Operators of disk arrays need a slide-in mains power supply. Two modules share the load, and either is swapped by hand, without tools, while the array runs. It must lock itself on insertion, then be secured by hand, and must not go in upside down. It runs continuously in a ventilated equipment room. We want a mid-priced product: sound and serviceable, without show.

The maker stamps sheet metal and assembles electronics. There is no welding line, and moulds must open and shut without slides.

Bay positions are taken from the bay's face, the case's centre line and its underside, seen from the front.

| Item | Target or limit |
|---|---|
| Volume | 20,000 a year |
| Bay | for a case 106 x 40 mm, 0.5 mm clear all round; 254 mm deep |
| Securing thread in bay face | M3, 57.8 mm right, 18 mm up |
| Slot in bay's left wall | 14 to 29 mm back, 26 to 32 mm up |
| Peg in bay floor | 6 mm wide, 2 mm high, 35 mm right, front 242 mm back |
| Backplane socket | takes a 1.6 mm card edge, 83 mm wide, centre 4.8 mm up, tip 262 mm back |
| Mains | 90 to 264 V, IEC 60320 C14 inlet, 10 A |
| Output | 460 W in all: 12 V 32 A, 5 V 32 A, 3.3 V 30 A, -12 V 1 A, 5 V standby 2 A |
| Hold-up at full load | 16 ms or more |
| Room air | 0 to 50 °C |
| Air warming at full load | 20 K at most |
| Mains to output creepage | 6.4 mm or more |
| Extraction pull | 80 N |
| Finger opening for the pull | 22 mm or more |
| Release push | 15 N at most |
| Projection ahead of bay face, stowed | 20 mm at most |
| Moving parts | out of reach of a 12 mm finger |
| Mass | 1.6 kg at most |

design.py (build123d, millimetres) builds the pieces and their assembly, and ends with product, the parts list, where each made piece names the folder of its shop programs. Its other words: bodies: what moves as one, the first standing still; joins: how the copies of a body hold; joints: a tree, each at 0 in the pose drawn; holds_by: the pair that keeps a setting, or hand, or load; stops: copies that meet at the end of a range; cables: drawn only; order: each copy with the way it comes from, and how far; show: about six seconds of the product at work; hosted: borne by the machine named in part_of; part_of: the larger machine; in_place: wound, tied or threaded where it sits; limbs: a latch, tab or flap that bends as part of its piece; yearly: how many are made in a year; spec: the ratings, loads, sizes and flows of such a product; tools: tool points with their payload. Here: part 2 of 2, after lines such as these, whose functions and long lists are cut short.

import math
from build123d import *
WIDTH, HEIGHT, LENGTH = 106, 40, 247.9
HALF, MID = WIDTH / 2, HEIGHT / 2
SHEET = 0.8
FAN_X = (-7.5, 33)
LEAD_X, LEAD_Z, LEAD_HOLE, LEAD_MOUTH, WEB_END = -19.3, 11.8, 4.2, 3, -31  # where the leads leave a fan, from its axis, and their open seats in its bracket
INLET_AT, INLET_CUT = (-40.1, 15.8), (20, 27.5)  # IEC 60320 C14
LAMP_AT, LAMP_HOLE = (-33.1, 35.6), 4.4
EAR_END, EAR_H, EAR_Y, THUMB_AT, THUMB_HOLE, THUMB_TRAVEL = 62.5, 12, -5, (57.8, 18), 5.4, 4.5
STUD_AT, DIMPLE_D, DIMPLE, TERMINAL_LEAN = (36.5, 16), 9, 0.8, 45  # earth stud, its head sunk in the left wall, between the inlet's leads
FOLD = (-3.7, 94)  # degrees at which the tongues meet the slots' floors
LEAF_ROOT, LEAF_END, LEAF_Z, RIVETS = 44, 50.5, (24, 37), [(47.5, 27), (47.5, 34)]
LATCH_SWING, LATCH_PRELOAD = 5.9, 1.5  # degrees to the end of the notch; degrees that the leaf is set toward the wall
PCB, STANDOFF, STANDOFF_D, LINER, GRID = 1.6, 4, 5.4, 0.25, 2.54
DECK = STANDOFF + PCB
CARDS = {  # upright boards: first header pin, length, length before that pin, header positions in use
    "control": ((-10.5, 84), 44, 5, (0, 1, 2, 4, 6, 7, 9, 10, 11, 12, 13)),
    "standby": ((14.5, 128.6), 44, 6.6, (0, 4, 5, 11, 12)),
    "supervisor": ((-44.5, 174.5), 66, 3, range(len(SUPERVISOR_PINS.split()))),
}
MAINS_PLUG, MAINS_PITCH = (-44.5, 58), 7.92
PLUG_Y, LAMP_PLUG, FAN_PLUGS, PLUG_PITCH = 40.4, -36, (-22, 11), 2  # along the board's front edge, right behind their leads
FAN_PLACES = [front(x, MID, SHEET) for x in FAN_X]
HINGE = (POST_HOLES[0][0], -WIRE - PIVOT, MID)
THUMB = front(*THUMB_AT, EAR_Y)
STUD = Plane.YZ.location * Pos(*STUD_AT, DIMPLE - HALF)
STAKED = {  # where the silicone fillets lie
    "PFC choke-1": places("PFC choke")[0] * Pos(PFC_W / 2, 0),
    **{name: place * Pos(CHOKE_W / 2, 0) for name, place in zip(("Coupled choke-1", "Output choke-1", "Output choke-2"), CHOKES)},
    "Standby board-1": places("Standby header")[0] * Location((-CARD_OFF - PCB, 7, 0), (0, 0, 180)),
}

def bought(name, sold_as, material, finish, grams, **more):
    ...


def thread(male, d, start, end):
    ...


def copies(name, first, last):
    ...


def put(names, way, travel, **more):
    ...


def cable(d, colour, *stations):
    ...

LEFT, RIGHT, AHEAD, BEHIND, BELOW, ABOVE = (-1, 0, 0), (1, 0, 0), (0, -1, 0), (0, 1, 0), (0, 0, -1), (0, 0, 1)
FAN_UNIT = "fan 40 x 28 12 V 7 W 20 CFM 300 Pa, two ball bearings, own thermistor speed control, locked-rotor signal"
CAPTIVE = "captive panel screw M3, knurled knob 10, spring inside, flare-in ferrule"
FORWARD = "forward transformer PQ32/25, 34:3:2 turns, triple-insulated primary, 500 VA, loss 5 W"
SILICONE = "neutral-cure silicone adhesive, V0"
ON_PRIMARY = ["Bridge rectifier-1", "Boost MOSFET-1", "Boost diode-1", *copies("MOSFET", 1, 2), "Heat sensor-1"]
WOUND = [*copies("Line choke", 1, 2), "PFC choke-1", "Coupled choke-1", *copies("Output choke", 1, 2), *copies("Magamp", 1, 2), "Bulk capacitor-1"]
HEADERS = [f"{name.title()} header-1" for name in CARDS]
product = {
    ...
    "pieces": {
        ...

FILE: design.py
        "Device screw": {"bought": "ISO7045 M3x12"},
        "Board screw": {"bought": "ISO7045 M3x5"},
        "Knob nut": {"bought": "ISO10511 M2"},
        "Earth nut": {"bought": "ISO4032 M4"},
        **bought("Case screw", "countersunk screw M3 x 4, thin 120 degree head 5.2, cross recess, locking patch", "steel", "nickel", 0.3, threads=thread(True, 3, -0.7, -4)),
        **bought("Knob screw", "countersunk screw ISO 7046 M2 x 5", "steel", "blackened steel", 0.15, threads=thread(True, 2, -0.9, -5)),

        **bought("Standoff", "self-clinching standoff M3 x 4 for thin sheet", "steel", "zinc steel", 0.5, threads=thread(False, 3, STANDOFF, 0)),
        **bought("Earth stud", "self-clinching stud M4 x 8 for thin sheet, head 5.8 x 0.6", "steel", "zinc steel", 0.8, threads=thread(True, 4, 1.5, 8)),
        **bought("Spring washer", "conical spring washer DIN 6796 M3, 3.2 x 7 x 0.6", "spring steel", "zinc steel", 0.1),
        **bought("Toothed washer", "toothed lock washer DIN 6797 M4", "spring steel", "zinc steel", 0.1),
        **bought("Earth terminal", "crimp ring terminal M4, bare, 1.5 mm2", "copper, tinned", "tin", 0.6),
        **bought("Rivet", "countersunk rivet 2 x 3", "stainless steel", "stainless steel", 0.1, set=True),
        **bought("Hinge pin", "coiled spring pin ISO 8750 2 x 6", "stainless spring steel", "stainless steel", 0.1, flexible=True),
        **bought("Sink pin", "knurled solder pin 2 x 7", "brass, tinned", "tin", 0.2),
        **bought("Lead bush", "slit push-in rubber cable bush for a 4.2 mm hole, V0", "silicone", "black rubber", 0.05),
        **bought("Bumper", "self-adhesive bumper 10 x 3, V0", "polyurethane rubber", "black rubber", 0.3),
        **bought("Fan guard", "wire finger guard for a 40 mm fan, welded", "steel", "chrome", 2.5),
        **bought("Ferrule", CAPTIVE, "steel", "nickel", 1.8),
        **bought("Thumbscrew", CAPTIVE, "steel", "nickel", 3.5, threads=thread(True, 3, 4, -SHEET)),
        **bought("Inlet", "IEC appliance inlet C14, 10 A 250 V, snap-in, 0.8 mm panel", "PA6 V0", "black plastic", 11),
        **bought("Status lamp", "snap-in LED indicator 4.4 mm, green 10 mA, smoked lens", "PC V0", "#3a3a3c plastic", 0.4),
        **bought("Fan frame", FAN_UNIT, "PBT-GF30 V0", "black plastic", 30),
        **bought("Fan rotor", FAN_UNIT, "PBT-GF30 V0", "black plastic", 16),
        **bought("Fan hub cap", FAN_UNIT, "aluminium", "aluminium", 0.2),
        # Fully moulded and bedded on heat-sink compound, so that no live metal faces the earthed sink or its screws
        **bought("Bridge rectifier", "bridge rectifier GBU 15 A 800 V, loss 10 W", "epoxy", "black plastic", 4),
        **bought("MOSFET", "MOSFET TO-247 full pack 600 V 20 A, 2.5 kV, loss 8 W", "epoxy on copper", "black plastic", 6),
        **bought("Boost MOSFET", "MOSFET TO-247 full pack 600 V 45 A, 60 milliohm, gate charge 70 nC, 2.5 kV, loss 12 W", "epoxy on copper", "black plastic", 6),
        **bought("Boost diode", "dual silicon carbide diode TO-247 full pack 600 V 16 A, 2.5 kV, loss 3 W", "epoxy on copper", "black plastic", 6),
        **bought("Schottky rectifier", "dual Schottky diode TO-247 60 V 60 A, loss 20 W", "epoxy on copper", "black plastic", 6),
        **bought("Heat sensor", "PTC thermistor limit sensor 110 C on an M3 lug, insulated", "epoxy on brass", "black plastic", 0.6),
        **bought("Line choke", "common-mode choke 2 x 3 mH 8 A, loss 1 W", "copper on ferrite", "copper", 18),
        **bought("PFC choke", "toroidal choke 300 uH 8 A, loss 4 W", "copper on powder core", "copper", 48),
        **bought("Coupled choke", "swinging toroidal choke 16 uH at 2 A, 8 uH at 35 A, with auxiliary winding, loss 3 W", "copper on powder core", "copper", 38),
        **bought("Output choke", "toroidal choke 5 uH 35 A, loss 2 W", "copper on powder core", "copper", 36),
        **bought("Magamp", "saturable reactor 15 x 6.5, 35 A, loss 1 W", "copper on amorphous core", "copper", 6),
        **bought("Bulk capacitor", "electrolytic capacitor 470 uF 450 V 105 C, 30 x 45, right-angle lugs", "aluminium", "black plastic", 48),
        **bought("Staking bead", SILICONE, "silicone", "white rubber", 0.5),
        **bought("Staking fillet", f"fillet of {SILICONE}", "silicone", "white rubber", 0.1),
        **bought("Transformer bobbin", FORWARD, "copper on phenolic, taped", "yellow plastic", 40),
        **bought("Transformer core", FORWARD, "ferrite", "dark grey plastic", 48),
        **{piece: entry for name, size in CARDS.items() for piece, entry in bought(f"{name.title()} header", f"right-angle pin header 2.54, {len(size[3])} pins", "brass, tinned", "black plastic", 1).items()},
    },
    "bodies": {"case": ["Base-1"], "handle": ["Handle-1"], "thumbscrew": ["Thumbscrew-1"], "left rotor": ["Fan rotor-1"], "right rotor": ["Fan rotor-2"]},
    "joins": [
        *[[name, "Base-1", "press"] for name in copies("Standoff", 1, 6)],  # standoffs and stud are clinched, the ferrule is flared
        ["Earth stud-1", "Front bracket-1", "press"], ["Ferrule-1", "Front bracket-1", "press"], *[[name, "Fan bracket-1", "press"] for name in copies("Lead bush", 1, 2)],
        ["Inlet-1", "Front bracket-1", "snap"], ["Status lamp-1", "Front bracket-1", "snap"],
        *[[name, sheet, "stake"] for name in copies("Rivet", 1, 2) for sheet in ("Latch leaf-1", "Front bracket-1")],
        *[[f"Hinge pin-{k}", f"Handle post-{k}", "press"] for k in (1, 2)],
        *[[f"Sink pin-{k}", f"Output sink-{(k - 1) // 2}" if k > 2 else "Primary sink-1", "press"] for k in range(1, 9)],
        *[[name, "Main board-1", "solder"] for name in ON_PRIMARY + WOUND + HEADERS + copies("Schottky rectifier", 1, 3) + copies("Heat sensor", 2, 4) + copies("Sink pin", 1, 8) + ["Transformer bobbin-1"]],
        *[[name, name.replace("header", "board"), "solder"] for name in HEADERS],
        *[[name, other, "glue"] for name in copies("Staking bead", 1, 2) for other in ("Main board-1", "Bulk capacitor-1")],
        *[[f"Staking fillet-{k}", other, "glue"] for k, name in enumerate(STAKED, 1) for other in ("Main board-1", name)],
        *[[name, "Liner-1", "glue"] for name in copies("Bumper", 1, 2)], ["Liner-1", "Base-1", "glue"], ["Serial label-1", "Rating label-1", "glue"],
        *[[name, "Cover-1", "glue"] for name in ["Rating label-1", *copies("Test sticker", 1, 3)]],
    ],
    "joints": [
        {"name": "fold", "type": "hinge", "on": "case", "moves": "handle", "at": HINGE, "axis": BELOW, "range": FOLD, "holds_by": ["Hinge pin-1", "Handle-1"]},
        # The thumbscrew is pushed against its spring until its tip meets the bay's thread, and only then screws
        {"name": "lock", "type": "screw", "on": "case", "moves": "thumbscrew", "at": THUMB.position, "axis": BEHIND, "pitch": 0.5, "range": [0, 360 * THUMB_TRAVEL / 0.5], "hosted": True},
        *[{"name": f"{side} fan", "type": "hinge", "on": "case", "moves": f"{side} rotor", "at": place.position, "axis": BEHIND} for side, place in zip(("left", "right"), FAN_PLACES)],
    ],
    # The leaf bends all the way from its rivets to the barb's heel
    "limbs": [{"name": "latch", "of": "Latch leaf-1", "box": [[-60, -20, 0], [-30, LEAF_ROOT, HEIGHT]], "at": [SHEET - HALF, LEAF_ROOT, 30], "axis": ABOVE, "range": [0, LATCH_SWING],
               "with": ["Latch knob-1", "Knob screw-1", "Knob nut-1"]}],
    "stops": [*[{"joint": "fold", "at": angle, "between": ["Handle-1", "Handle post-1"]} for angle in FOLD],
              {"joint": "latch", "at": LATCH_SWING, "between": ["latch", "Front bracket-1"]}],
    # Fan and lamp leads have reinforced insulation and the earth lead is green and yellow; plugs and insulated receptacles are left out
    "cables": [
        *[cable(2.4, colour, *[((INLET_AT[0] - 2, y, INLET_AT[1] + dz), BEHIND) for y in (24, 37)], ((MAINS_PLUG[0] + 1, MAINS_PLUG[1] + dy - 7, 23 + dz / 2), BEHIND), ((MAINS_PLUG[0], MAINS_PLUG[1] + dy, DECK + 11), BELOW))
          for colour, dz, dy in (("brown", 7, MAINS_PITCH), ("blue", -7, 0))],
        cable(2.4, "green", *[((INLET_AT[0] + 2, y, INLET_AT[1]), BEHIND) for y in (24, 37)], ((-38, 45, 24), ABOVE), ((-44, 49, 31), LEFT),
              ((STUD * Rot(0, 0, -TERMINAL_LEAN) * Pos(0, 11, 3)).position, (0, -1, -1))),
        *[cable(1, colour, *[((x + LEAD_X, y, MID + LEAD_Z + k - 1), BEHIND) for y in (6, 32)], ((plug + PLUG_PITCH * k, PLUG_Y, DECK + 6), BELOW))
          for x, plug in zip(FAN_X, FAN_PLUGS) for k, colour in enumerate(("red", "black", "yellow"))],
        *[cable(1.2, colour, *[((LAMP_AT[0] + 1.2 * (k - 0.5), y, LAMP_AT[1]), BEHIND) for y in (8, 30)], ((LAMP_PLUG + PLUG_PITCH * k, PLUG_Y, DECK + 6), BELOW)) for k, colour in enumerate(("white", "black"))],
    ],

    "order": [
        {"group": "primary", "steps": [{"put": ["Primary sink-1"]}, put(copies("Sink pin", 1, 2), BELOW, 10), put(ON_PRIMARY, LEFT, 15),
                                       *[put(copies(name, 1, 6), LEFT, 15) for name in ("Spring washer", "Device screw")]]},
        *[{"group": f"output {k}", "steps": [{"put": [f"Output sink-{k}"]}, put(copies("Sink pin", 2 * k + 1, 2 * k + 2), BELOW, 10),
                                             *[put(name, RIGHT, 20) for name in (f"Output pad-{k}", f"Schottky rectifier-{k}", f"Heat sensor-{k + 1}", f"Spring washer-{k + 6}", f"Device screw-{k + 6}")]]} for k in (1, 2, 3)],
        *[{"group": name, "steps": [{"put": [f"{name.title()} board-1"]}, put(f"{name.title()} header-1", RIGHT, 10)]} for name in CARDS],
        {"group": "power train", "steps": [{"put": ["Main board-1"]}, put(["Transformer bobbin-1", "Transformer core-1"], ABOVE, 40), put(WOUND, ABOVE, 40),
                                           *[put(f"@{name}", ABOVE, 40) for name in ("primary", "output 1", "output 2", "output 3", *CARDS)], {"put": copies("Staking bead", 1, 2) + copies("Staking fillet", 1, 5), "in_place": "poured"}]},
        {"group": "bail", "steps": [{"put": ["Handle-1"]}, put(copies("Handle post", 1, 2), BEHIND, 10), put("Hinge pin-1", ABOVE, 10), put("Hinge pin-2", BELOW, 10)]},
        {"group": "front", "steps": [
            {"put": ["Front bracket-1"]}, put("Earth stud-1", LEFT, 10), put(["Ferrule-1", "Thumbscrew-1"], AHEAD, 10),
            {"put": ["Latch leaf-1"], "path": [[3, 0, 0], [0, 65, 0]]}, put(copies("Rivet", 1, 2), LEFT, 10),
            put("Latch knob-1", ABOVE, 10), put("Knob screw-1", ABOVE, 10), put("Knob nut-1", BELOW, 6),
            *[put(name, RIGHT, 30) for name in ("Toothed washer-1", "Earth terminal-1", "Earth nut-1")], put(["Inlet-1", "Status lamp-1"], AHEAD, 45),
            *[put([f"Fan frame-{k}", f"Fan rotor-{k}", f"Fan hub cap-{k}"], BEHIND, 55) for k in (1, 2)], put("Fan bracket-1", BEHIND, 30), put(copies("Lead bush", 1, 2), BEHIND, 20),
            put(copies("Fan guard", 1, 2), AHEAD, 20), put(copies("Fan screw", 1, 6), AHEAD, 40), put("@bail", AHEAD, 20), put(copies("Post screw", 1, 2), BEHIND, 40)]},
        {"put": ["Base-1"]}, put(copies("Standoff", 1, 6), BELOW, 10), put("Liner-1", ABOVE, 20), put(copies("Bumper", 1, 2), ABOVE, 20), put("@power train", ABOVE, 30), put(copies("Board screw", 1, 6), ABOVE, 40),
        put("@front", AHEAD, 30), put(copies("Case screw", 1, 3), BELOW, 10), put("Case screw-4", LEFT, 10),
        {"put": ["Cover-1"], "path": [[0, 12, 0], [0, 0, 45]]}, put(copies("Case screw", 5, 6), LEFT, 10), put(copies("Case screw", 7, 9), RIGHT, 10), put(copies("Case screw", 10, 12), ABOVE, 10),
        put(["Rating label-1", *copies("Test sticker", 1, 3)], ABOVE, 10), put("Serial label-1", ABOVE, 10),
    ],
    "show": [
        {"move": {"fold": 90}, "seconds": 1}, {"move": {"latch": LATCH_SWING}, "seconds": 0.5}, {"move": {"latch": 0}, "seconds": 0.3}, {"move": {"fold": 0}, "seconds": 0.8},
        {"move": {"lock": 360 * THUMB_TRAVEL / 0.5}, "seconds": 1.2}, {"light": True, "seconds": 0.4}, {"move": {"left fan": 1800, "right fan": 1800}, "seconds": 2.2, "steady": True},
    ],
    "spec": {
        "size": [None, None, HEIGHT], "grams": 1300, "volts": 230, "watts": 460,  # it takes 100 to 240 V
        "mates": [["Inlet-1", "C14"], ["Fan frame-1", "fan 40"], ["Front bracket-1", "fan 40 seat"]],
        "swap": {"pull": AHEAD, "grip": "Handle-1", "release": "latch", "tools": False, "undo": ["Thumbscrew-1"]},
        "air": {"in": BEHIND, "watts": 140, "rise": 20},
        "loads": [{"on": "Handle-1", "newtons": 80, "way": AHEAD}],
    },
}
